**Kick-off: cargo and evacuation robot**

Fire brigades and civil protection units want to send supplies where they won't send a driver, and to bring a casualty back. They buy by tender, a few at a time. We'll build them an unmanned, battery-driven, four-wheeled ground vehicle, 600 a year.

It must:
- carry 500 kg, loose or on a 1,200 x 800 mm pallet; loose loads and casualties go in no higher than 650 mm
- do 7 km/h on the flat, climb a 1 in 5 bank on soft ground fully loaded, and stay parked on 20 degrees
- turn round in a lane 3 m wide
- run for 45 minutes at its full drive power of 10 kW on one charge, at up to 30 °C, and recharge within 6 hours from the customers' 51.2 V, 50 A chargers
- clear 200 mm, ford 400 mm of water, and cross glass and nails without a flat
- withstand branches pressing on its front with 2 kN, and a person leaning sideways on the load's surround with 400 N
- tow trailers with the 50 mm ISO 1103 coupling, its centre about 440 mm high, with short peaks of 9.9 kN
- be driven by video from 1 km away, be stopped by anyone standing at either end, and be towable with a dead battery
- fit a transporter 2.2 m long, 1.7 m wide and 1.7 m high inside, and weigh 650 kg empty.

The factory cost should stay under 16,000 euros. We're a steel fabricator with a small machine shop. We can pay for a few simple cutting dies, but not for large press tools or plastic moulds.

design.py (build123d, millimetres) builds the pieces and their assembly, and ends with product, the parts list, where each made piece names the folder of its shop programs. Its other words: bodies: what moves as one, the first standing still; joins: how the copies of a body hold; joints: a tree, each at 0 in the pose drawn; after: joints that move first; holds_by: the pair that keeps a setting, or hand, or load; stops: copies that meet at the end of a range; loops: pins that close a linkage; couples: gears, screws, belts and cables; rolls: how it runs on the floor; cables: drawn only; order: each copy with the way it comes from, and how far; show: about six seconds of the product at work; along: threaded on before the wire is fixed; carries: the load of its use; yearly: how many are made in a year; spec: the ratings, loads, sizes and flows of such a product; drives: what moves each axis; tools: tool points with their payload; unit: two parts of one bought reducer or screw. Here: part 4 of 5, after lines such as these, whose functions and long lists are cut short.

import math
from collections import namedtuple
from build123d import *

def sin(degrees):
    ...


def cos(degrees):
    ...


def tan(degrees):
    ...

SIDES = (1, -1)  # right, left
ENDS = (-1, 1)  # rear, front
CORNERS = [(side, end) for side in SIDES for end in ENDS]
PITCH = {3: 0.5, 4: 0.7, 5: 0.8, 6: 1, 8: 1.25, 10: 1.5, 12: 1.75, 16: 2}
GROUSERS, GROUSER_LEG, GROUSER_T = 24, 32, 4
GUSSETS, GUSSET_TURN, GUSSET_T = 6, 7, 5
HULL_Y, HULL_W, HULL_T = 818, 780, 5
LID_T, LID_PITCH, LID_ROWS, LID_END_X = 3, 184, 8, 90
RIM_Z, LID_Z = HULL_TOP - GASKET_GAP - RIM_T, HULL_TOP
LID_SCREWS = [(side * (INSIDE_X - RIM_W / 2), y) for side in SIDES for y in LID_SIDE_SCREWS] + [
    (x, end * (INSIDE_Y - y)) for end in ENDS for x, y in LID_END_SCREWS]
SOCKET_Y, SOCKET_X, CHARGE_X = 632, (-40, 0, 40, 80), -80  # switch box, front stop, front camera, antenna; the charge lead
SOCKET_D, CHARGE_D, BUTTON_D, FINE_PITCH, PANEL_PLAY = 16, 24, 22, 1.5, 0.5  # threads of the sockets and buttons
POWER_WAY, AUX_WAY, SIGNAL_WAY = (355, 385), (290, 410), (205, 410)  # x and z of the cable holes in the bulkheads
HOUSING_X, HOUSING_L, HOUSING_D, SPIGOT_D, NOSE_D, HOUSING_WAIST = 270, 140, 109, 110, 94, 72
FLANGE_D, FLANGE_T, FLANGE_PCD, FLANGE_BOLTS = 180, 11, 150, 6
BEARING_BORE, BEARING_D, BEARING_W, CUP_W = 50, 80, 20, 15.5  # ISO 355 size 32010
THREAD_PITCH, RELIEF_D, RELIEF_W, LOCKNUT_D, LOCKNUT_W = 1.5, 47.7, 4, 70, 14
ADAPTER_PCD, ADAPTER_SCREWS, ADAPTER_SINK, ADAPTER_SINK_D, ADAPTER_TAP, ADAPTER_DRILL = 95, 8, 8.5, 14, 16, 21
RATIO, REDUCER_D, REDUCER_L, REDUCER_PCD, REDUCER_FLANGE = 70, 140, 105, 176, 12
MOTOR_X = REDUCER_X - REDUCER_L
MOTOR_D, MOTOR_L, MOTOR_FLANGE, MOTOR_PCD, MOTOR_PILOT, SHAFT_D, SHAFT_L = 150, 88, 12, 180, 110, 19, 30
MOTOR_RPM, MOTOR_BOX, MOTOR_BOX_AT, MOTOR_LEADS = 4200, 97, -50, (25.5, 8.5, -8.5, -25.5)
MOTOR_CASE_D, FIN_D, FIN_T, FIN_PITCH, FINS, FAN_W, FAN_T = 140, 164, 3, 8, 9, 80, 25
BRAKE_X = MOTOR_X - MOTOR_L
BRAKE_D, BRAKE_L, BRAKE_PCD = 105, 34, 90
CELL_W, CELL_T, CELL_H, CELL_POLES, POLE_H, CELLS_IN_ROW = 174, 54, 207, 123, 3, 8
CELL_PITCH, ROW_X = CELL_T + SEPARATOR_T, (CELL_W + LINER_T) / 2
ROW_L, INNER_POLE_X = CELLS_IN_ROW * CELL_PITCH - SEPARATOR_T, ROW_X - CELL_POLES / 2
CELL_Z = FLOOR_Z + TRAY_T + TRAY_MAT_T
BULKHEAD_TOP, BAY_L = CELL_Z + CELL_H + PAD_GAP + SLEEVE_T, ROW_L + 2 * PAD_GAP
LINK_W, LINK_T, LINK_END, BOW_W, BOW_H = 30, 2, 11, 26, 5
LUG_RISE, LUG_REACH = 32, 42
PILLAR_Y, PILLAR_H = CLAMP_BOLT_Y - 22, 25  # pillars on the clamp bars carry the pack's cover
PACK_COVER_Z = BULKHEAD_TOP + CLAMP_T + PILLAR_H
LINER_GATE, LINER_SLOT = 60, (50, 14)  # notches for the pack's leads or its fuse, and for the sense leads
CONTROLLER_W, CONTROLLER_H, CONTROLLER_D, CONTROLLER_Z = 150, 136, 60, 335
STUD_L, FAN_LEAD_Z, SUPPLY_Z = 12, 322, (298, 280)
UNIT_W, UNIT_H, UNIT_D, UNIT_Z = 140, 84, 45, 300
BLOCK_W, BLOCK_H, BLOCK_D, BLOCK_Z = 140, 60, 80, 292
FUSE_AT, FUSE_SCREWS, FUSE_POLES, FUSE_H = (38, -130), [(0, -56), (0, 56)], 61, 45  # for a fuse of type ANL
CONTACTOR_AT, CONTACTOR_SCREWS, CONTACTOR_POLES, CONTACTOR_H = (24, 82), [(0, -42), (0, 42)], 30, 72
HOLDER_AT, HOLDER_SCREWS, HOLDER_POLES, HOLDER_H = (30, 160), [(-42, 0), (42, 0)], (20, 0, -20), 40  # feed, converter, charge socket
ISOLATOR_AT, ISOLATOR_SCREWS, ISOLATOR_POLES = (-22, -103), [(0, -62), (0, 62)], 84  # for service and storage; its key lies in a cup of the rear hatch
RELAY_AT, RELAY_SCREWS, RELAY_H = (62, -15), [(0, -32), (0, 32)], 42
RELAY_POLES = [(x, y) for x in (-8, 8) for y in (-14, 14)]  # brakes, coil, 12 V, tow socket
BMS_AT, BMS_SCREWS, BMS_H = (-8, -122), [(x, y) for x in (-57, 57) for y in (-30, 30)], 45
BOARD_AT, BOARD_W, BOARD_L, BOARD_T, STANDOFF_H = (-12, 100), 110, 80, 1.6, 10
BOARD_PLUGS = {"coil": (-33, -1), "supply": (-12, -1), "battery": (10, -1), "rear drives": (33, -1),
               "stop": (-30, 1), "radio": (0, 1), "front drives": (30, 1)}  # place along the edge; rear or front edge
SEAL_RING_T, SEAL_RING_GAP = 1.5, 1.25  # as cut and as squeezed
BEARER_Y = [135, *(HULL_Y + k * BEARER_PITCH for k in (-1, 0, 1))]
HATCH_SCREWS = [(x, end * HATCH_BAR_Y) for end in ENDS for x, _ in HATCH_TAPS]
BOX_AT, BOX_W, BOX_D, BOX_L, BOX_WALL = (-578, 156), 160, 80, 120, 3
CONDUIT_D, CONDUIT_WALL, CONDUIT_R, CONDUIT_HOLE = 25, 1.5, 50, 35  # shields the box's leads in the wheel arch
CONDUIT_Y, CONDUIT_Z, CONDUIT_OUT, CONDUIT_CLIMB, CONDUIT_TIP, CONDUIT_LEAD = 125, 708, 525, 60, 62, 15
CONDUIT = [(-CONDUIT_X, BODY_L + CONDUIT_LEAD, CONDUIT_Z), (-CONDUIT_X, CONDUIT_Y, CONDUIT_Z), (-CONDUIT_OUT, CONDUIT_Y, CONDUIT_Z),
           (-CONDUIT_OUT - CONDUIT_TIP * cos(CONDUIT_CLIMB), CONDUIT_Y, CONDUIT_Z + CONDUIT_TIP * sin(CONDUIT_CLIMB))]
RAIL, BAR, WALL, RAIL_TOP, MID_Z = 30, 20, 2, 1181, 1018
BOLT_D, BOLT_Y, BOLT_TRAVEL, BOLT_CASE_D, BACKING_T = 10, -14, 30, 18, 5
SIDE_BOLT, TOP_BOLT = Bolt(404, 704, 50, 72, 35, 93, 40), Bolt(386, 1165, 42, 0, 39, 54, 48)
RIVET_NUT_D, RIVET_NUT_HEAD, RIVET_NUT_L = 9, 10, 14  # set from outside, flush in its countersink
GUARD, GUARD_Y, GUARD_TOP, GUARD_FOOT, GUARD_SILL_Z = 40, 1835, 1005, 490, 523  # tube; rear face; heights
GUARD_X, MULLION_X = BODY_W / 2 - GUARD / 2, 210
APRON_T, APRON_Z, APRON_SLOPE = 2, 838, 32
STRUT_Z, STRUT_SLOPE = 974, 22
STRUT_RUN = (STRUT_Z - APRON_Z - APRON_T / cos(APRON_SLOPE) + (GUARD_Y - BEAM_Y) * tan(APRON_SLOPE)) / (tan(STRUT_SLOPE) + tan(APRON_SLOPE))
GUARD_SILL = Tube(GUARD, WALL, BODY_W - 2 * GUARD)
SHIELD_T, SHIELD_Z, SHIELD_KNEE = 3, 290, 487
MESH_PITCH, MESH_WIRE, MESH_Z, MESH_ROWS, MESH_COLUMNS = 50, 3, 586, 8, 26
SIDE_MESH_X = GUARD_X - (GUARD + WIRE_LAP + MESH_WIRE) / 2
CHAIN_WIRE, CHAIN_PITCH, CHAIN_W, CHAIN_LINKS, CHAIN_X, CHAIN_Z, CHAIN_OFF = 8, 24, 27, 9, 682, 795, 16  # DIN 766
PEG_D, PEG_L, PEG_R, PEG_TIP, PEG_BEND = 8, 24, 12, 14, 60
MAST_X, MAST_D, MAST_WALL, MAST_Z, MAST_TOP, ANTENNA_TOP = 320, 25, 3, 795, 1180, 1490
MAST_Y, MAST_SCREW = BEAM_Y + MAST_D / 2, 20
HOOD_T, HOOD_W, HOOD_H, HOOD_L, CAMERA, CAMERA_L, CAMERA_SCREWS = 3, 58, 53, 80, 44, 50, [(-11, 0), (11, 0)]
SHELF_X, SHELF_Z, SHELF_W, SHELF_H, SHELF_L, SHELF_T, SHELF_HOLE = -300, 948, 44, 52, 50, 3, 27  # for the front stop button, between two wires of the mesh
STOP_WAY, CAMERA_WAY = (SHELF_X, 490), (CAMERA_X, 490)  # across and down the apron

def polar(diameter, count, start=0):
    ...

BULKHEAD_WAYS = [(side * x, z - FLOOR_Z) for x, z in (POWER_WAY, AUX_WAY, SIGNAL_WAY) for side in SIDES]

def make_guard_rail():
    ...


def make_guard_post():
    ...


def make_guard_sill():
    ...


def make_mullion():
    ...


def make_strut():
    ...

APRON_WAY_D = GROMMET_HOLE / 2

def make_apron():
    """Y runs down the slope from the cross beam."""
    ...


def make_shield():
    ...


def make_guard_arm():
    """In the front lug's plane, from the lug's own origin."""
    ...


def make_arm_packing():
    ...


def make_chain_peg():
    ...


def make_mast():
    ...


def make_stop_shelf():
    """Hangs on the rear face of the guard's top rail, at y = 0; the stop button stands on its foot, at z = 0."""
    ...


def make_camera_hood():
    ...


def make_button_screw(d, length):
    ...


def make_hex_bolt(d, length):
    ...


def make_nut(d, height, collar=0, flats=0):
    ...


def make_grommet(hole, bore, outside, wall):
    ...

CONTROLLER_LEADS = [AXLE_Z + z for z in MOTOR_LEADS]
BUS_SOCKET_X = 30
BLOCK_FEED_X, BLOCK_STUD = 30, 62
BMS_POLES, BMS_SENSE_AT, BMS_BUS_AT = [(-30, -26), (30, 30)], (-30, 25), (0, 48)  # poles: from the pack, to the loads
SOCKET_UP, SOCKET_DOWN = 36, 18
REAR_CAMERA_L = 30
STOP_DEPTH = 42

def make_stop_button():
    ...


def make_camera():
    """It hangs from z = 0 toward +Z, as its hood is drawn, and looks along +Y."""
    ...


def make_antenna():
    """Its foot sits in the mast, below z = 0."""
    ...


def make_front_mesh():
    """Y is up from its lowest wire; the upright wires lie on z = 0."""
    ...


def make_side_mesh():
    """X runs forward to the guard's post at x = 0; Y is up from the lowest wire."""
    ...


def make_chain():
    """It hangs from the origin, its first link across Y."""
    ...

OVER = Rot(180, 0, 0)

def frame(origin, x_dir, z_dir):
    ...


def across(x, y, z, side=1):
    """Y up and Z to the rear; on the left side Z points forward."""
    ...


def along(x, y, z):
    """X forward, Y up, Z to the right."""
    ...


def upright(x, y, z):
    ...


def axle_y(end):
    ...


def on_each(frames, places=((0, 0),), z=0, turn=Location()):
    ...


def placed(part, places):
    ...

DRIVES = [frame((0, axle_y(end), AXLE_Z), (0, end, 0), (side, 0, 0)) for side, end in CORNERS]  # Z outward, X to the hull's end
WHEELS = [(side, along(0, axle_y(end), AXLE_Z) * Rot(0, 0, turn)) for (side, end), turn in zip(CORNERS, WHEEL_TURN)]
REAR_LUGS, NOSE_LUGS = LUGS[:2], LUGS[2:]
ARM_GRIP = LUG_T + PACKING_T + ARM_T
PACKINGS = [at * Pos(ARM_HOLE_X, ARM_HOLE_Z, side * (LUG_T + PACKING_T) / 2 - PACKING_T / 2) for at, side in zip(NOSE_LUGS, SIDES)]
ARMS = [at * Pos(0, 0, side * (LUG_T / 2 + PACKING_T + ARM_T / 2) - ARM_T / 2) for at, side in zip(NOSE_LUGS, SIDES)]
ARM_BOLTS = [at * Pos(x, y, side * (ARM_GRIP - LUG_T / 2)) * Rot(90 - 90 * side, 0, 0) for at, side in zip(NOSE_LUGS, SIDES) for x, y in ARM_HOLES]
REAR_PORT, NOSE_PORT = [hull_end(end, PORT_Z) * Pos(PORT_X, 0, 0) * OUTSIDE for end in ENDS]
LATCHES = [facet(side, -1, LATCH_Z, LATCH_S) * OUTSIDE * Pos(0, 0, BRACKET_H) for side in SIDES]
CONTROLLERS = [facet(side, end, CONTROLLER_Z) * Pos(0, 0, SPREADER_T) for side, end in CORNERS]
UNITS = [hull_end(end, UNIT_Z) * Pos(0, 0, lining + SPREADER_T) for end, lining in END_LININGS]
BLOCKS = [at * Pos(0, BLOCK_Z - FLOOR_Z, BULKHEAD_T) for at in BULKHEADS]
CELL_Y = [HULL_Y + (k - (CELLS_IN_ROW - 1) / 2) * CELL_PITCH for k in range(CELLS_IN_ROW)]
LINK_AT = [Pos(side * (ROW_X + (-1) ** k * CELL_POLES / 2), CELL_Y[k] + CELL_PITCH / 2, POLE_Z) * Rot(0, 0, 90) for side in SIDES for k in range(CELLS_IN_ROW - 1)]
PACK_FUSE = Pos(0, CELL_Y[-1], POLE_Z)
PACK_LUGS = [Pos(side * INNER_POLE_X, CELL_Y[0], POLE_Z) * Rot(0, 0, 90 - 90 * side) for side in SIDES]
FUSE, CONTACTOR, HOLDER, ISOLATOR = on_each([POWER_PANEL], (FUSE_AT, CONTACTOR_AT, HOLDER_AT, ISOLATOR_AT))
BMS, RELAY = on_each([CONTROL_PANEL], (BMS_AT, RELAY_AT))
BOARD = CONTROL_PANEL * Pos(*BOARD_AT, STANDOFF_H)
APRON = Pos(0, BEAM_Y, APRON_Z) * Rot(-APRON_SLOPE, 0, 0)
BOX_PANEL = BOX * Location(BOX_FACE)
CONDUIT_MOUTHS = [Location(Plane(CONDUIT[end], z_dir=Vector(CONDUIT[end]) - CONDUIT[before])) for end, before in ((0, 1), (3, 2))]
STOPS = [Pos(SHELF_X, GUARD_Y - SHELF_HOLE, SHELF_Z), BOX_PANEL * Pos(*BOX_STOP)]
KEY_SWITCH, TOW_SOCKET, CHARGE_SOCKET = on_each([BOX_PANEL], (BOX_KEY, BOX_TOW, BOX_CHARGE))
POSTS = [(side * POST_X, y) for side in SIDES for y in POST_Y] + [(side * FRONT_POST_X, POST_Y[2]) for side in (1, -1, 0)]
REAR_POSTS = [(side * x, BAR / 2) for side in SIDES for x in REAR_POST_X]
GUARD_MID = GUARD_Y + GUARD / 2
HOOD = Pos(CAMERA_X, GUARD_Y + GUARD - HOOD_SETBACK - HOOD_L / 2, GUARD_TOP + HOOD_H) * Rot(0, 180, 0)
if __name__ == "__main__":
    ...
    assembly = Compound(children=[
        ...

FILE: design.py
        across(-GUARD_SILL.length / 2, GUARD_MID, GUARD_SILL_Z) * make_guard_sill(),  # Guard sill-1
        *placed(make_guard_post(), [frame((side * GUARD_X, GUARD_MID, GUARD_FOOT), (0, 0, 1), (0, side, 0)) for side in SIDES]),  # Guard post
        *placed(make_mullion(), [upright(side * MULLION_X, GUARD_Y + RAIL / 2, GUARD_SILL_Z + GUARD / 2) for side in SIDES]),  # Mullion
        across(-GUARD_X, GUARD_MID, GUARD_TOP - GUARD / 2) * make_guard_rail(),  # Guard rail-1
        APRON * make_apron(),  # Apron-1
        *placed(make_strut(), [along(side * GUARD_X, GUARD_Y - STRUT_RUN, STRUT_Z - STRUT_RUN * tan(STRUT_SLOPE)) * Rot(0, 0, STRUT_SLOPE) for side in SIDES]),  # Strut
        across(0, GUARD_Y + GUARD + SHIELD_T, SHIELD_Z) * make_shield(),  # Shield-1
        *placed(make_guard_arm(), ARMS),  # Guard arm
        *placed(make_arm_packing(), PACKINGS),  # Arm packing
        *placed(make_hex_bolt(12, 40), ARM_BOLTS),  # Arm bolt
        *placed(make_nut(12, 10.8, 3.6), on_each(ARM_BOLTS, z=-ARM_GRIP, turn=OVER)),  # Arm nut
        across(0, GUARD_Y, MESH_Z) * make_front_mesh(),  # Front mesh-1
        *placed(make_side_mesh(), [along(side * SIDE_MESH_X, GUARD_Y, MESH_Z) for side in SIDES]),  # Side mesh
        frame((CHAIN_X, GUARD_Y, CHAIN_Z - PEG_D / 2), (0, -1, 0), (-1, 0, 0)) * make_chain_peg(),  # Chain peg-1
        Pos(CHAIN_X, GUARD_Y - CHAIN_OFF, CHAIN_Z) * make_chain(),  # Chain-1
        Pos(MAST_X, MAST_Y, MAST_Z) * make_mast(),  # Mast-1
        Pos(MAST_X, MAST_Y, MAST_TOP) * make_antenna(),  # Antenna-1
        HOOD * make_camera_hood(),  # Camera hood-1
        Pos(SHELF_X, GUARD_Y, SHELF_Z) * make_stop_shelf(),  # Stop shelf-1
        HOOD * Pos(0, 0, HOOD_T) * make_camera(),  # Camera-1
        *placed(make_button_screw(4, 8), on_each([HOOD], CAMERA_SCREWS, 0, OVER)),  # Camera screw
        across(MAST_X, MAST_Y + MAST_D / 2, MAST_TOP - MAST_SCREW, -1) * make_button_screw(4, 12),  # Antenna screw-1
        *placed(make_stop_button(), STOPS),  # Stop button
        *placed(make_nut(BUTTON_D, 5, flats=28), [at * Pos(0, 0, -wall) * OVER for at, wall in zip([*STOPS, KEY_SWITCH], (SHELF_T, BOX_WALL, BOX_WALL))]),  # Button nut
        *placed(make_grommet(APRON_WAY_D, 10, 22, APRON_T), on_each([APRON], [CAMERA_WAY, STOP_WAY])),  # Apron grommet
    ])


# ================================================================ the pieces
S235, S355, SHEET_ALUMINIUM = "mild steel S235", "structural steel S355", "aluminium 5052-H32"
OLIVE = "#4b5147 paint"


def made(material, finish, *names):
    return {name: {"folder": name.lower().replace(" ", "_"), "material": material, "finish": finish} for name in names}


def bought(what, finish, material, grams, *names, **more):
    """One bought unit; grams holds a figure for each of its parts."""
    return {name: {"bought": what, "finish": finish, "material": material, "grams": g, **more} for name, g in zip(names, grams)}


def thread(d, places, start, stop, pitch=None, male=False):
    return [{"male": male, "d": d, "pitch": pitch or PITCH[d], "from": [x, y, start], "to": [x, y, stop]} for x, y in places]


AXIS = [(0, 0)]
REDUCER = "planetary reducer 70:1, 550 N m, 1100 N m peak, hollow output with spline JIS D 2001 45 x 16 x 2.5"
MOTOR = "brushless motor 48 V 2.5 kW 4200 rpm, 14 N m peak, with cooling fan, Hall sensors and thermistor"
PIECES = {
    **made(S355, OLIVE, "Hull floor", "Hull side", "Hull end", "Hull facet", "Axle doubler", "Recovery lug", "Nose lug", "Hitch plate",
           "Hub", "Wheel disc", "Wheel gusset", "Middle ring", "Outer ring", "Right grouser", "Left grouser", "Lid", "Shield", "Guard arm",
           "Hitch doubler", "Rim bar", "Rim end", "Hatch", "Hatch bar", "Lid rib", "Coaming", "Trough", "Bearer", "Right wing", "Left wing"),
    **made(S235, OLIVE, "Bulkhead", "Battery tray", "Panel mount", "Latch bracket", "Clamp bar", "Wheel dish", "Switch box", "Conduit",
           "Sill", "Latch hook", "Front wall", "Wing rib", "Wing knee", "Cheek", "Side strip", "Lashing ear",
           "Wing stub", "Floor stub", "Rear stub", "Bolt backing", "Sill leaf", "Hinge barrel",
           "Post", "Spigot", "Rear post", "Rear spigot", "Rear rail", "Corner rail", "Side rail", "Front rail", "Rear bar", "Corner bar", "Side bar", "Front bar",
           "Rail gusset", "Catch plate", "Gate plate", "Gate stub", "Gate post", "Gate bar", "Gate rail", "Keeper", "Catch pad", "Catch eye", "Gate leaf",
           "Cross beam", "Joist", "Guard sill", "Guard post", "Mullion", "Guard rail", "Apron", "Strut", "Chain peg", "Mast", "Camera hood", "Stop shelf"),
    **made("ductile iron", OLIVE, "Bearing housing"),
    **made("alloy steel 42CrMo4", "blackened steel", "Axle"),
    **made(S355, "zinc steel", "Adapter", "Hub washer", "Arm packing"),
    **made("steel C45", "zinc steel", "Hinge pin"),
    **made("aluminium 6061-T6", "aluminium", "Facet spreader", "Centre spreader"),
    **made(SHEET_ALUMINIUM, "aluminium", "Power panel", "Control panel", "Board cover"),
    **made("copper", "tin", "Cell link"),
    **made("rubber EPDM", "black rubber", "Tray mat"),
    **made("PC V0", "black plastic", "Cell separator", "Pack liner", "Pack cover"),
    **made("foam", "black rubber", "Lid gasket", "Hatch seal", "End pad", "Clamp pad"),  # closed-cell EPDM
    **made("rubber EPDM", "#a9a9a6 rubber", "Wing mat", "Slope mat", "Left slope mat", "Floor mat", "Hatch mat"),
    **made("FR4", "green", "Vehicle board"),
    **{name: {"bought": size} for name, size in {
        "Housing O-ring": "ORING 104x3", "Dowel": "ISO2338 6x24", "Board screw": "ISO4762 M3x6", "Socket nut": "ISO4035 M16x1.5",
        "Pin clip": "DIN6799 8", "Latch screw": "ISO7380 M5x12", "Latch nut": "ISO7040 M5",
        "Arm bolt": "ISO4017 M12x40", "Arm nut": "ISO7040 M12", "Housing bolt": "ISO4017 M12x30 with sealing and locking coat",
        "Pole screw": "ISO4762 M6x10 with captive spring washer"}.items()},
    **{name: {"bought": f"{size} with locking patch"} for name, size in {
        "Adapter screw": "ISO4762 M8x20", "Reducer screw": "ISO4762 M10x25", "Motor screw": "ISO4762 M8x25", "Brake screw": "ISO4762 M5x45", "Hub bolt": "ISO4017 M16x45 class 10.9",
        "Spreader bolt": "ISO4017 M8x16", "Tail bolt": "ISO4017 M8x25", "Unit screw": "ISO4762 M5x16", "Block screw": "ISO4762 M4x8",
        "Panel screw": "ISO4762 M6x16", "Foot screw": "ISO4762 M5x12", "Cover screw": "ISO7380 M4x8", "Clamp bolt": "ISO4017 M8x30",
        "Hatch screw": "ISO7380 M6x12", "Stub bolt": "ISO4017 M6x16", "Pillar screw": "ISO7380 M5x10", "Camera screw": "ISO7380 M4x8", "Antenna screw": "ISO7380 M4x12"}.items()},
    "Lid screw": {"bought": "ISO7380 M8x16 self-sealing with locking patch"},
    **bought("thick washer DIN 7349, 8.4 x 21 x 4", "zinc steel", S235, (9,), "Lid spacer"),
    **bought("weld nut DIN 929 M8", OLIVE, S235, (6,), "Clamp nut", threads=thread(8, AXIS, 0, 6.5)),
    **bought("knurled blind rivet nut M6, flush head", "zinc steel", S235, (3,), "Spigot nut", threads=thread(6, AXIS, 5, RIVET_NUT_L)),
    **bought("tapered roller bearing 32010, 50 x 80 x 20", "steel", "bearing steel 100Cr6", (130, 240), "Bearing cup", "Bearing cone"),
    **bought("cassette shaft seal 60 x 85 x 12", "black rubber", "rubber NBR", (70,), "Shaft seal"),
    **bought("self-locking bearing nut GUK M50x1.5", "zinc steel", "steel C45", (170,), "Locknut", threads=thread(BEARING_BORE, AXIS, 0, LOCKNUT_W, THREAD_PITCH)),
    **bought("parallel key DIN 6885 A 14 x 9 x 45", "steel", "steel C45", (42,), "Hub key"),
    **bought(REDUCER, "dark grey paint", "ductile iron", (6200,), "Reducer case", threads=thread(8, polar(MOTOR_PCD, 4, 45), -REDUCER_L, 14 - REDUCER_L)),
    **bought(REDUCER, "steel", "case-hardening steel 16MnCr5", (3400, 150), "Reducer carrier", "Reducer sun"),
    **bought(MOTOR, "black paint", "aluminium A380", (6000,), "Motor stator", threads=thread(5, polar(BRAKE_PCD, 3, 60), -MOTOR_L, 13 - MOTOR_L)),
    **bought(MOTOR, "steel", "steel C45", (1800,), "Motor rotor"),
    **bought(MOTOR, "green plastic", "FR4", (15,), "Hall encoder"),
    **bought(MOTOR, "black plastic", "PBT-GF30 V0", (110,), "Motor fan"),
    **bought("spring-applied brake 12 V 25 W 8 N m with latching hand release", "zinc steel", "steel C45", (1500, 130, 120), "Brake body", "Brake disc", "Brake lever"),
    **bought("motor controller 48 V, 60 A, 150 A peak, CAN, fan output", "aluminium", "aluminium A380", (1700,), "Motor controller"),
    **bought("DC converter 48 V to 12 V 240 W with on-off input, short-circuit proof", "aluminium", "aluminium A380", (900,), "Converter"),
    **bought("control and video radio 12 V 15 W with inertial unit", "black paint", "aluminium A380", (600,), "Radio"),
    **bought("two-pole fuse block 58 V, 2 x 150 A", "black plastic", "PA6-GF30 V0", (450,), "Fuse block"),
    **bought("fuse ANL 400 A 80 V in its holder", "black plastic", "PA6-GF30 V0", (250,), "Main fuse"),
    **bought("bolt-down fuse 500 A 70 V, M6", "black plastic", "copper", (25,), "Pack fuse"),
    **bought("two-way fuse holder 58 V, 63 A and 10 A", "black plastic", "PA6-GF30 V0", (120,), "Fuse holder"),
    **bought("contactor 48 V 500 A with precharge, coil 12 V 2 W", "black plastic", "PA6-GF30 V0", (450,), "Contactor"),
    **bought("changeover relay 12 V 40 A with 15 A fuse, coil 12 V 1.6 W", "black plastic", "PA6-GF30 V0", (90,), "Brake relay"),
    **bought("battery management unit 16S 300 A, 600 A for 30 s, with protection, balancing, shunt and thermistors", "#b3261e paint", "aluminium 6063-T6", (700,),
             "Battery manager"),
    **bought("battery isolator switch 58 V 350 A, 600 A for 5 min, with extension shaft", "black plastic", "PA6-GF30 V0", (530,), "Isolator"),
    **bought("push-on key for a 7 mm square", "#b3261e plastic", "PA6-GF30", (10,), "Isolator key"),
    **bought("charge socket M24 58 V 50 A with pilot contact and cap, IP67", "black plastic", "PA6-GF30 V0", (70,), "Charge socket",
             threads=thread(CHARGE_D, AXIS, 0, -SOCKET_DOWN, FINE_PITCH, True)),
    **bought("two-pole socket M16 12 V 15 A with cap, IP67", "black plastic", "PA6-GF30 V0", (25,), "Tow socket",
             threads=thread(SOCKET_D, AXIS, 0, -SOCKET_DOWN, FINE_PITCH, True)),
    **bought("LiFePO4 prismatic cell 3.2 V 230 Ah", "#2a62b8 plastic", "aluminium 3003-H14", (4140,), "Cell",
             threads=thread(6, [(side * CELL_POLES / 2, 0) for side in SIDES], CELL_H + POLE_H, CELL_H + POLE_H - 10)),
    **bought("cable lug 95 mm2 M6, cranked", "copper", "copper", (55,), "Cable lug"),
    **bought("hexagon standoff M3 x 10, male and female", "brass", "brass C360", (2,), "Standoff", threads=thread(3, AXIS, 0, -6, male=True) + thread(3, AXIS, STANDOFF_H, 3)),
    **bought("hexagon standoff M5 x 25, male and female", "brass", "brass C360", (10,), "Pillar",
             threads=thread(5, AXIS, 0, -10, male=True) + thread(5, AXIS, PILLAR_H, PILLAR_H - 11)),
    **bought("insulating sleeve for bar 20 x 15, wall 1.5, cut to 439", "black plastic", "PVC", (65,), "Bar sleeve"),
    **bought("keyed panel socket M16 with plug, IP67", "black plastic", "PA6-GF30", (35,), "Lid socket", threads=thread(SOCKET_D, AXIS, 0, -SOCKET_DOWN, FINE_PITCH, True)),
    **bought("keyed panel socket M24 58 V 50 A with plug, IP67", "black plastic", "PA6-GF30 V0", (80,), "Lid power socket",
             threads=thread(CHARGE_D, AXIS, 0, -SOCKET_DOWN, FINE_PITCH, True)),
    **bought("ring nut M24x1.5", "black plastic", "PA6-GF30", (3,), "Charge nut", threads=thread(CHARGE_D, AXIS, 0, 5, FINE_PITCH)),
    **bought("membrane vent M16x1.5", "black plastic", "PA6-GF30", (8,), "Vent", threads=thread(SOCKET_D, AXIS, 0, -14, FINE_PITCH, True)),
    **bought("bonded seal 8.7 x 14 x 1", "zinc steel", S235, (0.6,), "Bolt seal"),
    **bought("sealing ring 16 x 22 x 1.5", "black rubber", "rubber NBR", (0.4,), "Plug seal"),
    **bought("sealing ring 24 x 30 x 1.5", "black rubber", "rubber NBR", (0.5,), "Charge seal"),
    **bought("grommet 32 x 25", "black rubber", "rubber EPDM", (6,), "Bulkhead grommet"),
    **bought("grommet 16 x 10", "black rubber", "rubber EPDM", (2,), "Apron grommet"),
    **bought("latching stop button 22 mm, 12 V 3 A, IP67", "#c0281e plastic", "PA6-GF30 V0", (60,), "Stop button", threads=thread(BUTTON_D, AXIS, 0, -14, FINE_PITCH, True)),
    **bought("key switch 22 mm, 58 V 1 A, IP67", "black plastic", "PA6-GF30 V0", (60,), "Key switch", threads=thread(BUTTON_D, AXIS, 0, -14, FINE_PITCH, True)),
    **bought("ring nut M22x1.5", "black plastic", "PA6-GF30", (3,), "Button nut", threads=thread(BUTTON_D, AXIS, 0, 5, FINE_PITCH)),
    **bought("sealed wide-angle panel camera M16x1.5, 12 V 2 W", "black paint", "aluminium 6061-T6", (30,), "Rear camera",
             threads=thread(SOCKET_D, AXIS, 0, -14, FINE_PITCH, True)),
    **bought("sealed camera 12 V 3 W", "black paint", "aluminium A380", (150,), "Camera", threads=thread(4, CAMERA_SCREWS, 0, 8)),
    **bought("collinear antenna 25 x 310", "#33353a plastic", "PA6-GF30", (220,), "Antenna",
             threads=[{"male": False, "d": 4, "pitch": PITCH[4], "from": [0, MAST_D / 2 - MAST_WALL, -MAST_SCREW], "to": [0, -2, -MAST_SCREW]}]),
    **bought("weld-on tow ball 50, ISO 1103, with 40 mm shank", "#4c4a50 paint", S355, (1875,), "Tow ball"),
    **bought("over-centre latch clamp with adjustable U-bolt, 9 kN", OLIVE, S235, (130, 120), "Latch base", "Latch lever"),
    **bought("over-centre latch clamp with adjustable U-bolt, 9 kN", "zinc steel", S235, (95,), "Latch bail"),
    **bought("weld-on spring bolt 10 x 130 with hold-back", OLIVE, S235, (100, 100), "Side bolt case", "Side bolt"),
    **bought("weld-on spring bolt 10 x 95 with hold-back", OLIVE, S235, (55, 85), "Top catch case", "Top catch"),
    **bought("ribbed tube plug 30 x 30", "#33353a plastic", "HDPE", (4,), "Rail plug"),
    **bought("ribbed tube plug 40 x 40", "black plastic", "HDPE", (7,), "Beam plug"),
    **bought("ribbed tube plug 160 x 80", "black plastic", "HDPE", (45,), "Box plug"),
    **bought("weld-in pull cup 70 x 32 with cross bar", OLIVE, S235, (185,), "Hatch grip"),
    **bought("weld-in cup 70 x 32 with a 16 mm hole", OLIVE, S235, (170,), "Switch cup"),
    **bought("sealing grommet 16 for a 10 mm shaft", "black rubber", "rubber EPDM", (2,), "Shaft grommet"),
    **bought("conduit end bush 25", "black rubber", "rubber EPDM", (2,), "Conduit bush"),
    **bought("welded wire mesh 50 x 50 x 3, cut to 1310 x 438", OLIVE, S235, (1230,), "Front mesh"),
    **bought("welded wire mesh 50 x 50 x 3, cut to a gable", OLIVE, S235, (190,), "Side mesh"),
    **bought("short-link chain 8 mm, DIN 766", "blackened steel", S235, (310,), "Chain"),
}


# ================================================================ bodies and joins
def copies(piece, *numbers):
    """Names of copies: copies("Post", 2, 5), or copies("Post", range(1, 4))."""
    return [f"{piece}-{k}" for n in numbers for k in (n if isinstance(n, range) else [n])]


def batch(piece, k, each=1):
    """The k-th lot (from 0) of that many copies."""
    return copies(piece, range(k * each + 1, (k + 1) * each + 1))


def every(piece, count):
    return batch(piece, 0, count)


def each_of(k, *pieces):
    return [f"{piece}-{k + 1}" for piece in pieces]


def joined(how, firsts, *others):
    """Joins each of firsts to its like-numbered copy in each other list; a single name stands for all."""
    firsts = [firsts] if isinstance(firsts, str) else firsts
    return [[a, other if isinstance(other, str) else other[k], how] for other in others for k, a in enumerate(firsts)]


def weld(firsts, *others):
    """MAG fillet and butt welds."""
    return joined("weld", firsts, *others)


WHEEL_NAMES = [f"{'rear' if end < 0 else 'front'} {'right' if side > 0 else 'left'}" for side, end in CORNERS]
HULL_SIDES, WINGS = every("Hull side", 2), ["Right wing-1", "Left wing-1"]
CORNER_SIDES = [name for name in HULL_SIDES for end in ENDS]
STUBS = every("Wing stub", 8) + ["Floor stub-1"]
MATS = every("Wing mat", 2) + ["Slope mat-1", "Left slope mat-1", "Floor mat-1"]
HATCH_CUPS = ["Switch cup-1", *every("Hatch grip", 3)]
CELLS = 2 * CELLS_IN_ROW


def tread(k):
    return batch("Right grouser", k, GROUSERS) + batch("Left grouser", k, GROUSERS)


def wheel_copies(k):
    return (each_of(k, "Hub", "Wheel dish", "Wheel disc", "Middle ring", "Outer ring", "Hub washer", "Hub bolt", "Axle", "Locknut", "Hub key",
                    "Reducer carrier") + batch("Bearing cone", k, 2) + batch("Wheel gusset", k, GUSSETS) + tread(k))


def wheel_joins(k):
    hub, dish, disc, middle, outer, axle, housing = each_of(k, "Hub", "Wheel dish", "Wheel disc", "Middle ring", "Outer ring", "Axle", "Bearing housing")
    inboard, outboard = [batch(f"{hand} grouser", k, GROUSERS) for hand in ("Left", "Right")][::CORNERS[k][0]]
    return [*weld([dish, disc], hub), *weld(dish, disc), *weld(batch("Wheel gusset", k, GUSSETS), disc, middle, outer),
            *weld(inboard, disc, middle), *weld(outboard, outer, middle),
            *joined("press", batch("Bearing cup", k, 2) + each_of(k, "Shaft seal", "Dowel"), housing),
            *joined("press", batch("Bearing cone", k, 2)[:1] + each_of(k, "Hub", "Hub key"), axle),
            *joined("press", each_of(k, "Reducer sun"), each_of(k, "Motor rotor")),  # a keyed slip fit, which the reducer's own bearing holds along the shaft
            *joined("press", each_of(k, "Housing O-ring"), housing)]  # it is stretched into its groove


def railing_joins(k):
    posts, rear = batch("Post", k, 3), batch("Rear post", k, 2)
    rail, corner, side, rear_bar, corner_bar, plate, case = each_of(k, "Rear rail", "Corner rail", "Side rail", "Rear bar", "Corner bar", "Catch plate", "Top catch case")
    return [*weld([rail, side], corner), *weld(posts, side), *weld(rear, rail, rear_bar), *weld([rear[1], posts[0]], corner_bar),
            *weld(batch("Side bar", k, 2), posts[:2], posts[1:]), *weld([rail, case], plate), *weld(each_of(k, "Rail gusset"), side, posts[2])]


JOINS = [
    *weld(HULL_SIDES + every("Hull end", 2) + every("Hull facet", 4) + every("Bulkhead", 2) + every("Panel mount", 4) + ["Battery tray-1"], "Hull floor-1"),
    *weld(every("Hull facet", 4), CORNER_SIDES, copies("Hull end", 1, 2, 1, 2)),
    *weld(every("Axle doubler", 4), CORNER_SIDES, "Hull floor-1", copies("Rim bar", 1, 1, 2, 2)),
    *weld(every("Bulkhead", 2), *HULL_SIDES),
    *weld(every("Rim bar", 2), HULL_SIDES),
    *weld(every("Rim end", 2), every("Hull end", 2), copies("Hull facet", 1, 2), copies("Hull facet", 3, 4), "Rim bar-1", "Rim bar-2", *HULL_SIDES),
    *weld(every("Recovery lug", 2) + every("Nose lug", 2), copies("Hull facet", 1, 3, 2, 4)),
    *weld(every("Latch bracket", 2), copies("Hull facet", 1, 3)),
    *weld(["Hull end-1", "Tow ball-1"], "Hitch plate-1"),
    *weld(["Hull end-1", "Hull floor-1", "Rim end-1"], "Hitch doubler-1"),
    *weld(every("Clamp nut", 4), copies("Bulkhead", 1, 2, 1, 2)),
    *weld(every("Hatch bar", 4) + every("Lid rib", 4) + every("Coaming", 2), "Lid-1"),
    *(join for k in range(2) for join in joined("snap", batch("Bulkhead grommet", k, len(BULKHEAD_WAYS)), f"Bulkhead-{k + 1}")),
    *joined("glue", every("End pad", 2), every("Bulkhead", 2)),
    *joined("glue", every("Bar sleeve", 2), every("Clamp bar", 2), every("Clamp pad", 2)),
    *joined("glue", ["Tray mat-1", *every("Pack liner", 2)], "Battery tray-1"),
    *weld(HATCH_CUPS, copies("Hatch", 1, 1, 2, 2)),
    *joined("snap", "Shaft grommet-1", "Switch cup-1"),
    *joined("press", "Isolator key-1", "Isolator-1"),
    *joined("glue", every("Hatch", 2), every("Hatch seal", 2), every("Hatch mat", 2)),
    *(join for k in range(len(CORNERS)) for join in wheel_joins(k)),

    *weld(every("Bearer", len(BEARER_Y)) + every("Latch hook", 2) + WINGS + ["Sill-1", "Front wall-1", "Floor stub-1", "Conduit-1"], "Trough-1"),
    *weld("Switch box-1", "Left wing-1"),
    *joined("press", ["Box plug-1", *every("Conduit bush", 2)], ["Switch box-1", "Conduit-1", "Conduit-1"]),
    *weld(every("Wing rib", 2) + every("Wing knee", 2) + every("Cheek", 2), 3 * WINGS, "Trough-1"),
    *weld(every("Wing knee", 2), "Bearer-3"),
    *weld(every("Cheek", 2), "Sill-1"),
    *weld(every("Side strip", 2), WINGS, every("Lashing ear", 2)),
    *weld(every("Wing stub", 6), copies("Side strip", 1, 1, 1, 2, 2, 2)),
    *weld(copies("Wing stub", 3, 6, 7, 8), "Front wall-1"),
    *weld(WINGS + ["Floor stub-1", "Cross beam-1"], "Front wall-1"),
    *weld(every("Wing stub", 8), [WINGS[x < 0] for x, _ in POSTS[:-1]]),
    *weld(every("Rear stub", 4), [WINGS[x < 0] for x, _ in REAR_POSTS]),
    *weld(every("Bolt backing", 2), copies("Rear stub", 1, 3), copies("Rear stub", 2, 4), every("Side bolt case", 2)),
    *weld(every("Sill leaf", 2), "Sill-1", every("Hinge barrel", 2)),
    *joined("snap", every("Pin clip", 2), every("Hinge pin", 2)),
    *joined("glue", MATS, WINGS + WINGS + ["Trough-1"]),

    # The railings are welded standing in a body's stubs, the gate's barrels shimmed on their pins, and the guard's arms bolted to a hull with their packings
    *weld(every("Spigot", len(POSTS)), every("Post", len(POSTS))),
    *joined("crimp", every("Spigot nut", len(POSTS)), every("Spigot", len(POSTS))),
    *weld(every("Rear spigot", 4), every("Rear post", 4)),
    *railing_joins(0), *railing_joins(1),
    *weld(copies("Post", 7, 8, 9), "Front rail-1"),
    *weld(every("Front bar", 2), copies("Post", 7, 8), "Post-9"),
    *joined("press", every("Rail plug", 6), every("Rear rail", 2) + every("Side rail", 2) + copies("Gate rail", 1, 1)),

    *weld(every("Gate stub", 3), "Gate plate-1", every("Gate post", 3)),
    *weld(every("Gate post", 3), "Gate rail-1"),
    *weld(batch("Gate bar", 0, 2), every("Gate post", 2), "Gate post-3"),
    *weld(batch("Gate bar", 1, 2), every("Gate stub", 2), "Gate stub-3"),
    *weld(every("Keeper", 2) + every("Gate leaf", 2), "Gate plate-1"),
    *weld(every("Gate leaf", 2), copies("Hinge barrel", 3, 4)),
    *weld(every("Catch pad", 2), "Gate rail-1", every("Catch eye", 2)),

    *weld(every("Joist", 4), "Cross beam-1", "Apron-1", every("Guard post", 2) + copies("Guard sill", 1, 1)),
    *weld(every("Guard post", 2) + every("Mullion", 2), "Guard sill-1", "Guard rail-1"),
    *weld(every("Strut", 2), "Apron-1", every("Guard post", 2), every("Side mesh", 2)),
    *weld(["Apron-1", "Mast-1"], "Cross beam-1"),
    *weld(["Apron-1", "Shield-1"], "Guard sill-1"),
    *weld(every("Guard arm", 2), "Shield-1"),
    *weld(["Front mesh-1", "Camera hood-1", "Stop shelf-1"], "Guard rail-1"),
    *weld("Chain peg-1", "Guard post-1"),
    *joined("linked", "Chain-1", "Chain peg-1"),
    *joined("press", every("Beam plug", 2), "Cross beam-1"),
    *joined("snap", every("Apron grommet", 2), "Apron-1"),
]

GATE_COPIES = ["Gate plate-1", "Gate rail-1", *every("Gate stub", 3), *every("Gate post", 3), *every("Gate bar", 4), *every("Keeper", 2), *every("Catch pad", 2),
               *every("Catch eye", 2), *every("Gate leaf", 2), *copies("Hinge barrel", 3, 4), *copies("Rail plug", 5, 6)]
BOLTS = [(f"{hand} {piece.lower()}", piece, k, side, bolt)
         for piece, bolt in (("Side bolt", SIDE_BOLT), ("Top catch", TOP_BOLT)) for k, (hand, side) in enumerate(zip(("right", "left"), SIDES), 1)]
BOLTS_DRAWN = {name: BOLT_TRAVEL for name, *_ in BOLTS}
LATCH_NAMES = ("right latch", "left latch")

# ================================================================ order of assembly
RIGHT, LEFT, FRONT, REAR, ABOVE, BELOW = (1, 0, 0), (-1, 0, 0), (0, 1, 0), (0, -1, 0), (0, 0, 1), (0, 0, -1)


def way(place, x=0, y=0, z=1):
    """A direction of that frame, in the vehicle's."""
    return tuple((place * Pos(x, y, z)).position - place.position)


def put(names, coming=None, travel=60):
    step = {"put": [names] if isinstance(names, str) else names}
    return {**step, "from": coming, "travel": travel} if coming else step


def led(names, *moves):
    """Put in by several straight moves, each a direction and a length, listed from its place outward."""
    return {**put(names), "path": [[length * v for v in direction] for direction, length in moves]}


def built_aside(name, steps):
    return {"group": name, "steps": steps}


def pair(piece, right=RIGHT, left=LEFT, travel=60):
    return [put(f"{piece}-1", right, travel), put(f"{piece}-2", left, travel)]


HULL_STEPS = [
    put("Hull floor-1"),
    put(["Battery tray-1", *every("Panel mount", 4)], ABOVE, 40),
    put(every("Bulkhead", 2), ABOVE, 160), *(put(copies("Clamp nut", k + 1, k + 3), (0, end, 0), 30) for k, end in enumerate(ENDS)),
    *(step for k, side in enumerate(SIDES) for step in (
        built_aside(f"hull side {k}", [put(HULL_SIDES[k]), put(batch("Axle doubler", k, 2), (-side, 0, 0)), put(f"Rim bar-{k + 1}", ABOVE)]),
        put(f"@hull side {k}", (side, 0, 0), 80))),
    *(put(f"Hull facet-{k + 1}", (0, end, 0)) for k, (side, end) in enumerate(CORNERS)),
    *pair("Hull end", REAR, FRONT),
    put("Hitch doubler-1", FRONT, 20), put(every("Rim end", 2), ABOVE, 30),
    put(every("Recovery lug", 2) + every("Latch bracket", 2) + ["Hitch plate-1"], REAR),
    put(every("Nose lug", 2), FRONT),
    put("Tow ball-1", REAR),
    *(put(batch("Bulkhead grommet", k, len(BULKHEAD_WAYS)), (0, end, 0), 20) for k, end in enumerate(ENDS)),
]


def equipment_steps():
    steps = []
    for k, end in enumerate(ENDS):
        steps += [led(f"Fuse block-{k + 1}", ((0, end, 0), 50), (ABOVE, 280)), led(batch("Block screw", k, 4), ((0, end, 0), 100), (ABOVE, 280))]
    mounted = [(f"Facet spreader-{k + 1}", f"Motor controller-{k + 1}", at) for k, at in enumerate(CONTROLLERS)]
    mounted += [(f"Centre spreader-{k + 1}", unit, at) for k, (unit, at) in enumerate(zip(("Converter-1", "Radio-1"), UNITS))]
    fixings = [batch("Spreader bolt", k, 2) for k in range(5)]
    fixings.insert(4, every("Tail bolt", 2))
    for k, (spreader, unit, at) in enumerate(mounted):
        steps += [built_aside(unit[:-2].lower() + f" {k}", [put(spreader), put(unit, way(at), 20), put(batch("Unit screw", k, 4), way(at), 80)]),
                  led("@" + unit[:-2].lower() + f" {k}", (way(at), 130), (ABOVE, 280)),
                  put(batch("Bolt seal", k, 2), way(at, z=-1), 10), put(fixings[k], way(at, z=-1), 30)]
    steps += [
        built_aside("power panel", [put("Power panel-1"), put(["Main fuse-1", "Contactor-1", "Fuse holder-1", "Isolator-1"], ABOVE, 20), put(every("Foot screw", 8), ABOVE, 80)]),
        built_aside("control panel", [put("Control panel-1"), put(["Battery manager-1", "Brake relay-1"], ABOVE, 20), put(copies("Foot screw", range(9, 15)), ABOVE),
                                      put(every("Standoff", 4), ABOVE, 20), put("Vehicle board-1", ABOVE, 20), put(every("Board screw", 4), ABOVE, 20),
                                      put("Board cover-1", ABOVE), put(every("Cover screw", 4), ABOVE)]),
        led("@power panel", (ABOVE, 150), (RIGHT, 40), (ABOVE, 130)),
        led("@control panel", (ABOVE, 150), (LEFT, 40), (ABOVE, 130)),
        put(every("Panel screw", 8), ABOVE, 280),
        put("Plug seal-5", FRONT, 10), put("Vent-1", FRONT, 20), put("Plug seal-6", REAR, 10), put("Rear camera-1", REAR, 40)]
    return steps

def drive_steps(k):
    out, inward = way(DRIVES[k]), way(DRIVES[k], z=-1)
    one = lambda *pieces: each_of(k, *pieces)
    cups, cones = batch("Bearing cup", k, 2), batch("Bearing cone", k, 2)
    return [
        built_aside(f"axle {k}", [put(one("Axle")), put(cones[0], inward, 210)]),
        built_aside(f"cartridge {k}", [put(one("Bearing housing")), put(cups[0], out), put(cups[1], inward, 40), put(f"@axle {k}", out, 230),
                                       put(cones[1], inward, 110), put(one("Locknut"), inward, 90), put(one("Shaft seal"), out, 80),
                                       put(one("Hub key"), way(DRIVES[k], 1, 0, 0), 100), put(one("Dowel"), inward, 100), put(one("Housing O-ring"), inward, 200)]),
        put(f"@cartridge {k}", out, 220), put(batch("Housing bolt", k, FLANGE_BOLTS), out, 80),
        led(one("Adapter"), (inward, 85), (ABOVE, 260)), put(batch("Adapter screw", k, ADAPTER_SCREWS), inward, 100),
        led(one("Reducer case", "Reducer carrier", "Reducer sun"), (inward, 70), (ABOVE, 260)), led(batch("Reducer screw", k, 4), (inward, 130), (ABOVE, 260))]


def motor_steps(k):
    inward = way(DRIVES[k], z=-1)
    return [
        built_aside(f"motor {k}", [put(each_of(k, "Motor stator", "Motor rotor", "Hall encoder", "Motor fan")),
                                   put(each_of(k, "Brake body", "Brake disc", "Brake lever"), inward, 30), put(batch("Brake screw", k, 3), inward)]),
        led(f"@motor {k}", (inward, 34), (ABOVE, 240)),
        *(led(copies("Motor screw", *(4 * k + n for n in numbers)), (inward, 40), (way(DRIVES[k], x, 0, 0), 55), (ABOVE, 240)) for x, numbers in ((1, (1, 4)), (-1, (2, 3))))]


def row_steps(row):
    cells, separators = batch("Cell", row, CELLS_IN_ROW), batch("Cell separator", row, CELLS_IN_ROW - 1)
    return [put(name, ABOVE, 280) for name in (*(name for both in zip(cells, separators) for name in both), cells[-1])]


def clamp_steps(k):
    return [built_aside(f"clamp {k}", [put(each_of(k, "Clamp bar")), put(each_of(k, "Bar sleeve"), FRONT, 500), put(each_of(k, "Clamp pad"), BELOW, 20)]),
            put(f"@clamp {k}", ABOVE, 70)]


BATTERY_STEPS = [
    put("Tray mat-1", ABOVE, 280), put(every("End pad", 2), ABOVE, 280), put(every("Pack liner", 2), ABOVE, 280),
    *row_steps(0), put("Pack liner-3", ABOVE, 280), *row_steps(1),
    *clamp_steps(0), *clamp_steps(1), put(every("Clamp bolt", 4) + every("Pillar", 4), ABOVE, 80),
    put(every("Cell link", CELLS - 2) + every("Cable lug", 2) + ["Pack fuse-1"], ABOVE), put(every("Pole screw", 2 * CELLS), ABOVE),
    put("Pack cover-1", ABOVE, 30), put(every("Pillar screw", 4), ABOVE, 30),
    put("Lid gasket-1", ABOVE, 20), put(every("Lid spacer", len(LID_SCREWS)), ABOVE, 20),
    built_aside("lid weldment", [put("Lid-1"), put(every("Coaming", 2), ABOVE, 20), put(every("Hatch bar", 4), ABOVE, 20),
                                 put(every("Lid rib", 4), BELOW, 20)]),
    built_aside("lid", [put("@lid weldment"), put(every("Plug seal", 4) + ["Charge seal-1"], ABOVE, 10), put(every("Lid socket", 4) + ["Lid power socket-1"], ABOVE, 30),
                        put(every("Socket nut", 4) + ["Charge nut-1"], BELOW, 30)]),
    put("@lid", ABOVE, 40), put(every("Lid screw", len(LID_SCREWS)), ABOVE, 25),
]
BODY_STEPS = [
    put("Trough-1"),
    put(every("Bearer", len(BEARER_Y)) + every("Latch hook", 2) + ["Sill-1"], BELOW, 60),
    put("Conduit-1", LEFT, 20), put(WINGS[0], ABOVE, 140), put(WINGS[1], (-cos(CONDUIT_CLIMB), 0, sin(CONDUIT_CLIMB)), 160),
    put(every("Cheek", 2), REAR, 20), *pair("Wing rib", travel=320), *pair("Wing knee", travel=320),
    put("Switch box-1", ABOVE, 140),
    put("Front wall-1", FRONT, 20),
    put(STUBS + every("Rear stub", 4), ABOVE, 400),
    *pair("Side strip", travel=100), *pair("Lashing ear"),
    put(every("Bolt backing", 2) + every("Sill leaf", 2), REAR, 20),
    put(each_of(0, "Side bolt case", "Side bolt"), REAR, 30), put(each_of(1, "Side bolt case", "Side bolt"), REAR, 30),
    put(every("Hinge barrel", 2), REAR, 30),
    put("Cross beam-1", FRONT, 20),
    put(every("Joist", 4), FRONT, 20),
    put("Apron-1", ABOVE, 40),
    built_aside("guard frame", [put("Guard sill-1"), *pair("Guard post"), put(every("Mullion", 2), ABOVE, 480), put("Guard rail-1", ABOVE),
                                put("Front mesh-1", REAR, 20), put("Stop shelf-1", REAR, 60)]),
    put("@guard frame", FRONT, 20),
    *pair("Strut"), *pair("Side mesh", LEFT, RIGHT),
    put("Shield-1", FRONT, 20), put(every("Guard arm", 2), BELOW, 240),
    put(["Mast-1", "Camera hood-1"], ABOVE, 220),
    put("Chain peg-1", RIGHT, 30),
    *pair("Beam plug", LEFT, RIGHT, 100),
    put(MATS, ABOVE, 400),
    put(every("Apron grommet", 2), way(APRON), 60), put("Stop button-1", ABOVE, 60), put("Button nut-1", BELOW, 50),
    put("Conduit bush-1", FRONT, 12), led("Conduit bush-2", (way(CONDUIT_MOUTHS[1]), 12), (ABOVE, 130)),
    put(["Plug seal-7", "Charge seal-2"], way(BOX_PANEL), 10), put(["Tow socket-1", "Charge socket-1"], way(BOX_PANEL), 30),
    led(["Socket nut-5", "Charge nut-2"], (way(BOX_PANEL, z=-1), 20), (ABOVE, 110)),
    put(["Stop button-2", "Key switch-1"], way(BOX_PANEL), 50), led(copies("Button nut", 2, 3), (way(BOX_PANEL, z=-1), 45), (ABOVE, 60)),
    put("Box plug-1", ABOVE, 20),
]


def hatch_steps(k, *more):
    return [built_aside(f"hatch {k}", [put(each_of(k, "Hatch")), put(HATCH_CUPS[2 * k:2 * k + 2], ABOVE, 40), put(each_of(k, "Hatch seal"), BELOW, 40),
                                       put(each_of(k, "Hatch mat"), ABOVE, 20), *more]), put(f"@hatch {k}", ABOVE, 340)]


def railing_steps(k):
    out, inward = (SIDES[k], 0, 0), (-SIDES[k], 0, 0)
    posts = list(zip(batch("Post", k, 3) + batch("Rear post", k, 2), batch("Spigot", k, 3) + batch("Rear spigot", k, 2)))
    return [built_aside(f"railing {k}", [
        put(each_of(k, "Side rail")), put(each_of(k, "Corner rail"), ABOVE), put(each_of(k, "Rear rail"), ABOVE),
        put([post for post, _ in posts], BELOW, 30), put([spigot for _, spigot in posts], BELOW, 220), put(batch("Spigot nut", k, 3), FRONT, 20),
        put(batch("Side bar", k, 2), out, 40), put(each_of(k, "Rear bar"), REAR, 40), put(each_of(k, "Corner bar"), BELOW, 340),
        put(each_of(k, "Rail gusset"), out, 20),
        put(each_of(k, "Catch plate"), REAR, 20), put(each_of(k, "Top catch case", "Top catch"), REAR, 30),
        put(f"Rail plug-{k + 1}", inward, 30), put(f"Rail plug-{k + 3}", FRONT, 30)]), put(f"@railing {k}", ABOVE, 220)]


GATE_STEPS = [
    put("Gate plate-1"), put(every("Gate stub", 3), FRONT, 30), put(every("Gate post", 3), ABOVE, 30), put(every("Gate bar", 4), FRONT, 30), put("Gate rail-1", ABOVE, 20),
    put(every("Keeper", 2) + every("Gate leaf", 2) + every("Catch pad", 2), REAR, 20), put(every("Catch eye", 2) + copies("Hinge barrel", 3, 4), REAR, 30),
    put("Rail plug-5", LEFT, 30), put("Rail plug-6", RIGHT, 30),
]


def wheel_steps(k):
    out, (side, wheel) = way(DRIVES[k]), WHEELS[k]
    radial = [way(wheel, cos(360 * n / GROUSERS), sin(360 * n / GROUSERS), 0) for n in range(GROUSERS)] * 2
    return [built_aside(f"wheel {k}", [
        put(each_of(k, "Hub")), put(each_of(k, "Wheel dish"), way(DRIVES[k], z=-1), 50), put(each_of(k, "Wheel disc"), out, 30), put(batch("Wheel gusset", k, GUSSETS), out, 30),
        put(each_of(k, "Middle ring"), out, 140), put(each_of(k, "Outer ring"), out, 20), *(put(name, coming) for name, coming in zip(tread(k), radial))]),
        put(f"@wheel {k}", out, 360), put(each_of(k, "Hub washer"), out, 260), put(each_of(k, "Hub bolt"), out, 280)]


ORDER = [
    *HULL_STEPS, *equipment_steps(),
    *(step for k in range(len(CORNERS)) for step in drive_steps(k)),
    *(step for k in range(len(CORNERS)) for step in motor_steps(k)),
    *BATTERY_STEPS,
    built_aside("body", BODY_STEPS), put("@body", ABOVE, 260),
    *(put(f"Arm packing-{k + 1}", way(at, 1, 0, 0), 60) for k, at in enumerate(NOSE_LUGS)),
    put(batch("Arm bolt", 0, 2), way(ARM_BOLTS[0]), 50), put(batch("Arm bolt", 1, 2), way(ARM_BOLTS[2]), 50),
    put(batch("Arm nut", 0, 2), way(ARM_BOLTS[0], z=-1), 30), put(batch("Arm nut", 1, 2), way(ARM_BOLTS[2], z=-1), 30),
    *(step for k, at in enumerate(LATCHES) for step in (
        led(each_of(k, "Latch base", "Latch lever", "Latch bail"), (ABOVE, 8), (way(at), 18), (BELOW, 40), (way(at), 80)), put(batch("Latch screw", k, 4), way(at), 40),
        led(batch("Latch nut", k, 4), (way(at, z=-1), 12), (BELOW, 40)))),
    *hatch_steps(0, put("Shaft grommet-1", ABOVE, 40)), *hatch_steps(1),
    put([*every("Hatch screw", 2 * len(HATCH_SCREWS)), "Isolator key-1"], ABOVE, 340),
    built_aside("front railing", [put("Front rail-1"), put(copies("Post", 7, 8, 9), BELOW, 30), put(copies("Spigot", 7, 8, 9), BELOW, 100),
                                  put(copies("Spigot nut", 7, 8, 9), FRONT, 20), put(every("Front bar", 2), REAR, 40)]),
    put("@front railing", ABOVE, 220), *railing_steps(0), *railing_steps(1),
    *(led(batch("Stub bolt", k, 3), (FRONT, 20), *([((-SIDES[k], 0, 0), 60)] if k < 2 else []), (ABOVE, 400)) for k in range(3)),
    built_aside("tailgate", GATE_STEPS),
    {**put("@tailgate", REAR, 120), "aside": {f"{piece}-{k}": [side * BOLT_TRAVEL, 0, 0] for _, piece, k, side, _ in BOLTS}},
    put(every("Hinge pin", 2), LEFT, 100), put(every("Pin clip", 2), REAR, 20),
    put("Camera-1", FRONT, 80), put(every("Camera screw", 2), ABOVE, 20), put("Antenna-1", ABOVE), put("Antenna screw-1", FRONT, 20),
    {**put("Chain-1"), "in_place": "threaded"},  # its end link is slipped over the bent peg
    *(step for k in range(len(CORNERS)) for step in wheel_steps(k)),
]


# ================================================================ harness
# Leads are drawn without their crimped lugs, boots and ties
# 51.2 V rail, 16 cells with a 500 A fuse between the rows; 220 A at the drives' rating, and 560 A for their 10 s peak:
#     pack plus > 400 A fuse > isolator > contactor > a fuse block in each drive bay; pack minus > battery manager with shunt > the fuse blocks (95, then 70 mm2).
#     The manager has a sense lead to each of the 17 nodes and a thermistor on each row.
#     The charge socket, 50 A on 10 mm2, lies behind the isolator, a 63 A fuse and the manager; the pack charges with the key off.
#     Only this charge lead passes the lid, by its M24 socket; the drives' current stays in the hull, on bolted lugs.
# Each motor, 57 A and 140 A peak: its own controller and 150 A fuse, two supply leads and three phase leads of 25 mm2.
# Each Hall encoder and thermistor: the controller's sensor plug. Each motor's fan, 48 V 0.1 A: the controller's fan output.
# 12 V rail, 20 A: the converter, fed behind the isolator by a 10 A fuse and turned on by the key switch > brake relay (8.4 A), and
#     > vehicle board > radio (1.8 A), which feeds the cameras and the antenna.
# CAN: vehicle board > right controllers > left controllers, and the battery manager; the board, at the middle of this star, terminates it.
# Stop: 12 V > front button > rear button > pilot contact of the charge socket > watchdog relay on the board > coils of contactor and brake relay (0.3 A).
#     Whichever opens cuts all four drives and all four brake coils, whatever the motors feed back.
#     The brake relay's coil returns through a transistor of its own on the board: the brakes lift only once the motors hold, and park the robot with its drives live.
# The board's leads can't be swapped: the supply ends in a Micro-Fit 3.0 plug, the stop loop in a JST VH, the coils in the only five-pole JST XH.
# Each brake, 12 V 2.1 A: the brake relay. At rest the relay lays them on the tow socket, where any 12 V battery lifts them; without one, their levers do.
# Heat: the hull is sealed against mud and fording, and the fans carry the motors' heat to its skin. The drives are rated for one charge, about an hour:
#     2.3 kW of loss then warms 330 kg of hull, drives and cells by about 35 K. The thermistors of motors and cells cut the current back beyond that.
RED, BLACK, ORANGE, GREY = "#b3261e rubber", "black rubber", "#e0701a rubber", "#77797c rubber"


def lead(d, finish, *points, radius=0):
    """A cable along straight runs, with its corners rounded to that radius, or to over three diameters."""
    points = [Vector(p) for p in points]
    runs = [(b - a).normalized() for a, b in zip(points, points[1:])]
    stations = [(points[0], runs[0])]
    for corner, before, after in zip(points[1:], runs, runs[1:]):
        reach = (radius or 3.2 * d) * tan(before.get_angle(after) / 2)
        stations += [(corner - before * reach, before), (corner + after * reach, after)]
    stations.append((points[-1], runs[-1]))
    return {"d": d, "finish": finish, "through": [["frame", [round(v, 1) for v in at], [round(v, 3) for v in heading]] for at, heading in stations]}


def spot(place, x=0, y=0, z=0):
    return (place * Pos(x, y, z)).position


def at_height(point, z):
    return Vector(point.X, point.Y, z)


def drive_leads(k):
    (side, end), controller, drive = CORNERS[k], CONTROLLERS[k], DRIVES[k]
    stud = lambda z, run=0: spot(controller, 0, z - CONTROLLER_Z, CONTROLLER_D + STUD_L + run)
    box, fan = spot(drive, MOTOR_BOX, 0, MOTOR_X + MOTOR_BOX_AT), spot(drive, -(FIN_D + FAN_T) / 2, 0, MOTOR_X + MOTOR_BOX_AT) - (0, 0, FAN_W / 2)
    block, lane = spot(BLOCKS[end > 0], z=BLOCK_STUD).Y, side * (HOUSING_X + 40)
    leads = [lead(d, finish, stud(z), stud(z, 48), (box.X, stud(z, 48).Y, z), at_height(box, z))
             for z, d, finish in zip(CONTROLLER_LEADS, (10, 10, 10, 6), (ORANGE, ORANGE, ORANGE, GREY))]
    turn = Vector(fan.X, stud(FAN_LEAD_Z, 24).Y, FAN_LEAD_Z)
    leads += [lead(4, GREY, stud(FAN_LEAD_Z), stud(FAN_LEAD_Z, 24), turn, at_height(turn, UNDER_DRIVES), at_height(fan, UNDER_DRIVES), fan)]
    return leads + [lead(10, finish, stud(z), stud(z, 34), (lane, box.Y, z), (lane, block, z), (side * (BLOCK_W / 2 + STUD_L), block, z))
                    for z, finish in zip(SUPPLY_Z, (RED, BLACK))]


def brake_lead(k):
    (side, end), plug = CORNERS[k], spot(DRIVES[k], BRAKE_D / 2 + 8, 0, BRAKE_X - BRAKE_L / 2)
    turn = plug + (0, end * 24, 0)
    return lead(5, GREY, RELAY_BRAKES, at_height(RELAY_BRAKES, 345), (AUX_WAY[0] - 20, HULL_Y + end * 120, 345), *through_bulkhead(AUX_WAY, 1, end, 3 * side, 3),
                (plug.X, axle_y(end) - end * 120, OVER_HOUSINGS), at_height(turn, OVER_HOUSINGS), turn, plug)


def sense_lead(k, node):
    """From the manager through the liners' slots, under the pack's cover."""
    shift, z = 2.4 * (k - (len(SENSED) - 1) / 2), PACK_COVER_Z - LINER_SLOT[1] / 2
    plug, last = BMS_SENSE + (0, shift, 0), ROW_X + CELL_W / 2 - 12 if node.X > 0 else -10
    return lead(2, GREY, plug, at_height(plug, z), (SIGNAL_WAY[0], HULL_Y + shift, z), (last, HULL_Y + shift, z), at_height(node, z), node)


def block_feed(side, end):
    """From the bulkhead's grommet to the fuse block's stud."""
    y, (x, z) = spot(BLOCKS[end > 0], z=BLOCK_STUD).Y, POWER_WAY
    return [(side * x, y, z), (side * BLOCK_FEED_X, y, z), (side * BLOCK_FEED_X, y, BLOCK_Z + BLOCK_H / 2 + STUD_L)]


def through_bulkhead(hole, side, end, dx=0, dz=0):
    """Through one of its grommets, from the battery's lane to the drive bay."""
    x, z = hole
    return [(side * x + dx, HULL_Y + end * (BAY_L / 2 + run), z + dz) for run in (-40, 40)]


def board_plug(name):
    """From a socket of the vehicle board, out from under its cover."""
    x, end = BOARD_PLUGS[name]
    return [spot(BOARD, x, end * (BOARD_L / 2 + run), BOARD_T + 4) for run in (-3, 42)]


def unit_socket(k, x):
    """Down to a socket of the converter or the radio."""
    socket = spot(UNITS[k], x * ENDS[k], UNIT_H / 2 + STUD_L, UNIT_D / 2)
    return [at_height(socket, OVER_DRIVES), socket]


def bus_socket(k, inner):
    side, end = CORNERS[k]
    socket = spot(CONTROLLERS[k], side * end * (-BUS_SOCKET_X if inner else BUS_SOCKET_X), CONTROLLER_H / 2 + STUD_L, CONTROLLER_D / 2)
    return [at_height(socket, OVER_HOUSINGS), socket]


def onto_lid(x):
    """Down to a plug on the lid."""
    return [(x, HULL_Y + SOCKET_Y, LID_Z + LID_T + SEAL_RING_GAP + SOCKET_UP + rise) for rise in (70, 0)]


def under_lid(x, end):
    """From a lid socket in a loop that lets the lid be lifted and unplugged; it climbs again toward that end."""
    y, top = HULL_Y + SOCKET_Y, LID_Z + LID_T + SEAL_RING_GAP - SOCKET_DOWN
    return [(x, y, top), (x, y, UNDER_DRIVES), (x, y + end * 54, UNDER_DRIVES), (x, y + end * 54, OVER_DRIVES)]


def box_lead(d, finish, terminal, shift, lid_x, run=24):
    """From a terminal in the switch box through the conduit, that far off its axis, to a plug on the lid."""
    mouth, *bends, tip = [Vector(point) + shift for point in CONDUIT]
    beyond = tip + (tip - bends[-1]).normalized() * run
    return lead(d, finish, terminal, beyond, *bends[::-1], mouth + (0, 55, 0), *onto_lid(lid_x), radius=CONDUIT_R)


UNDER_DRIVES, OVER_HOUSINGS, OVER_DRIVES, OVER_PACK = 260, 450, 465, 500
FUSE_IN, FUSE_OUT = [spot(FUSE, 0, end * FUSE_POLES / 2, FUSE_H) for end in ENDS]
ISOLATOR_IN, ISOLATOR_OUT = [spot(ISOLATOR, 0, end * ISOLATOR_POLES / 2, FUSE_H) for end in ENDS]
CONTACTOR_IN, CONTACTOR_OUT = [spot(CONTACTOR, 0, end * CONTACTOR_POLES / 2, CONTACTOR_H) for end in ENDS]
HOLDER_IN, HOLDER_CONVERTER, HOLDER_CHARGE = [spot(HOLDER, x, 0, HOLDER_H) for x in HOLDER_POLES]
BMS_IN, BMS_OUT, BMS_SENSE, BMS_BUS = [spot(BMS, x, y, BMS_H) for x, y in (*BMS_POLES, BMS_SENSE_AT, BMS_BUS_AT)]
RELAY_BRAKES, RELAY_COIL, RELAY_FEED, RELAY_TOW = [spot(RELAY, x, y, RELAY_H) for x, y in RELAY_POLES]
PACK_MINUS, PACK_PLUS = [spot(at, LUG_REACH, 0, LUG_RISE) for at in PACK_LUGS]
POLE_HEAD = LINK_T + 6
SENSED = sorted([*(spot(at, math.copysign(CELL_PITCH / 2, at.position.Y - HULL_Y), 0, POLE_HEAD) for at in LINK_AT), spot(PACK_FUSE, INNER_POLE_X, 0, POLE_HEAD),
                 *(spot(at, z=POLE_HEAD) for at in PACK_LUGS), *(Vector(side * (ROW_X - 28), CELL_Y[2], CELL_Z + CELL_H) for side in SIDES)],
                key=lambda node: node.Y)  # the nodes, and a thermistor on each row
COIL = spot(CONTACTOR, 33, 0, 35)
CAMERA_TAIL = [spot(HOOD, 0, -CAMERA_L / 2 - run, HOOD_T + CAMERA / 2) for run in (0, 28)]
REAR_CAMERA_TAIL = [spot(REAR_PORT, z=SEAL_RING_GAP - REAR_CAMERA_L - run) for run in (0, 30)]
FRONT_STOP = spot(STOPS[0], z=-STOP_DEPTH)
REAR_STOP, KEY_TERMINAL = [spot(at, 0, -8, -STOP_DEPTH) for at in (STOPS[1], KEY_SWITCH)]
TOW_TERMINAL = spot(TOW_SOCKET, z=SEAL_RING_GAP - SOCKET_DOWN)
CHARGE_PLUS, CHARGE_MINUS, CHARGE_PILOT = [spot(CHARGE_SOCKET, 0, y, SEAL_RING_GAP - SOCKET_DOWN) for y in (-7, 1, 9)]
REAR_MINUS, FRONT_MINUS = [Vector(block_feed(1, end)[-1]) for end in ENDS]
POWER_X, POWER_Z = POWER_WAY
CONTROL_X, STOP_X, VIDEO_X, ANTENNA_X = SOCKET_X
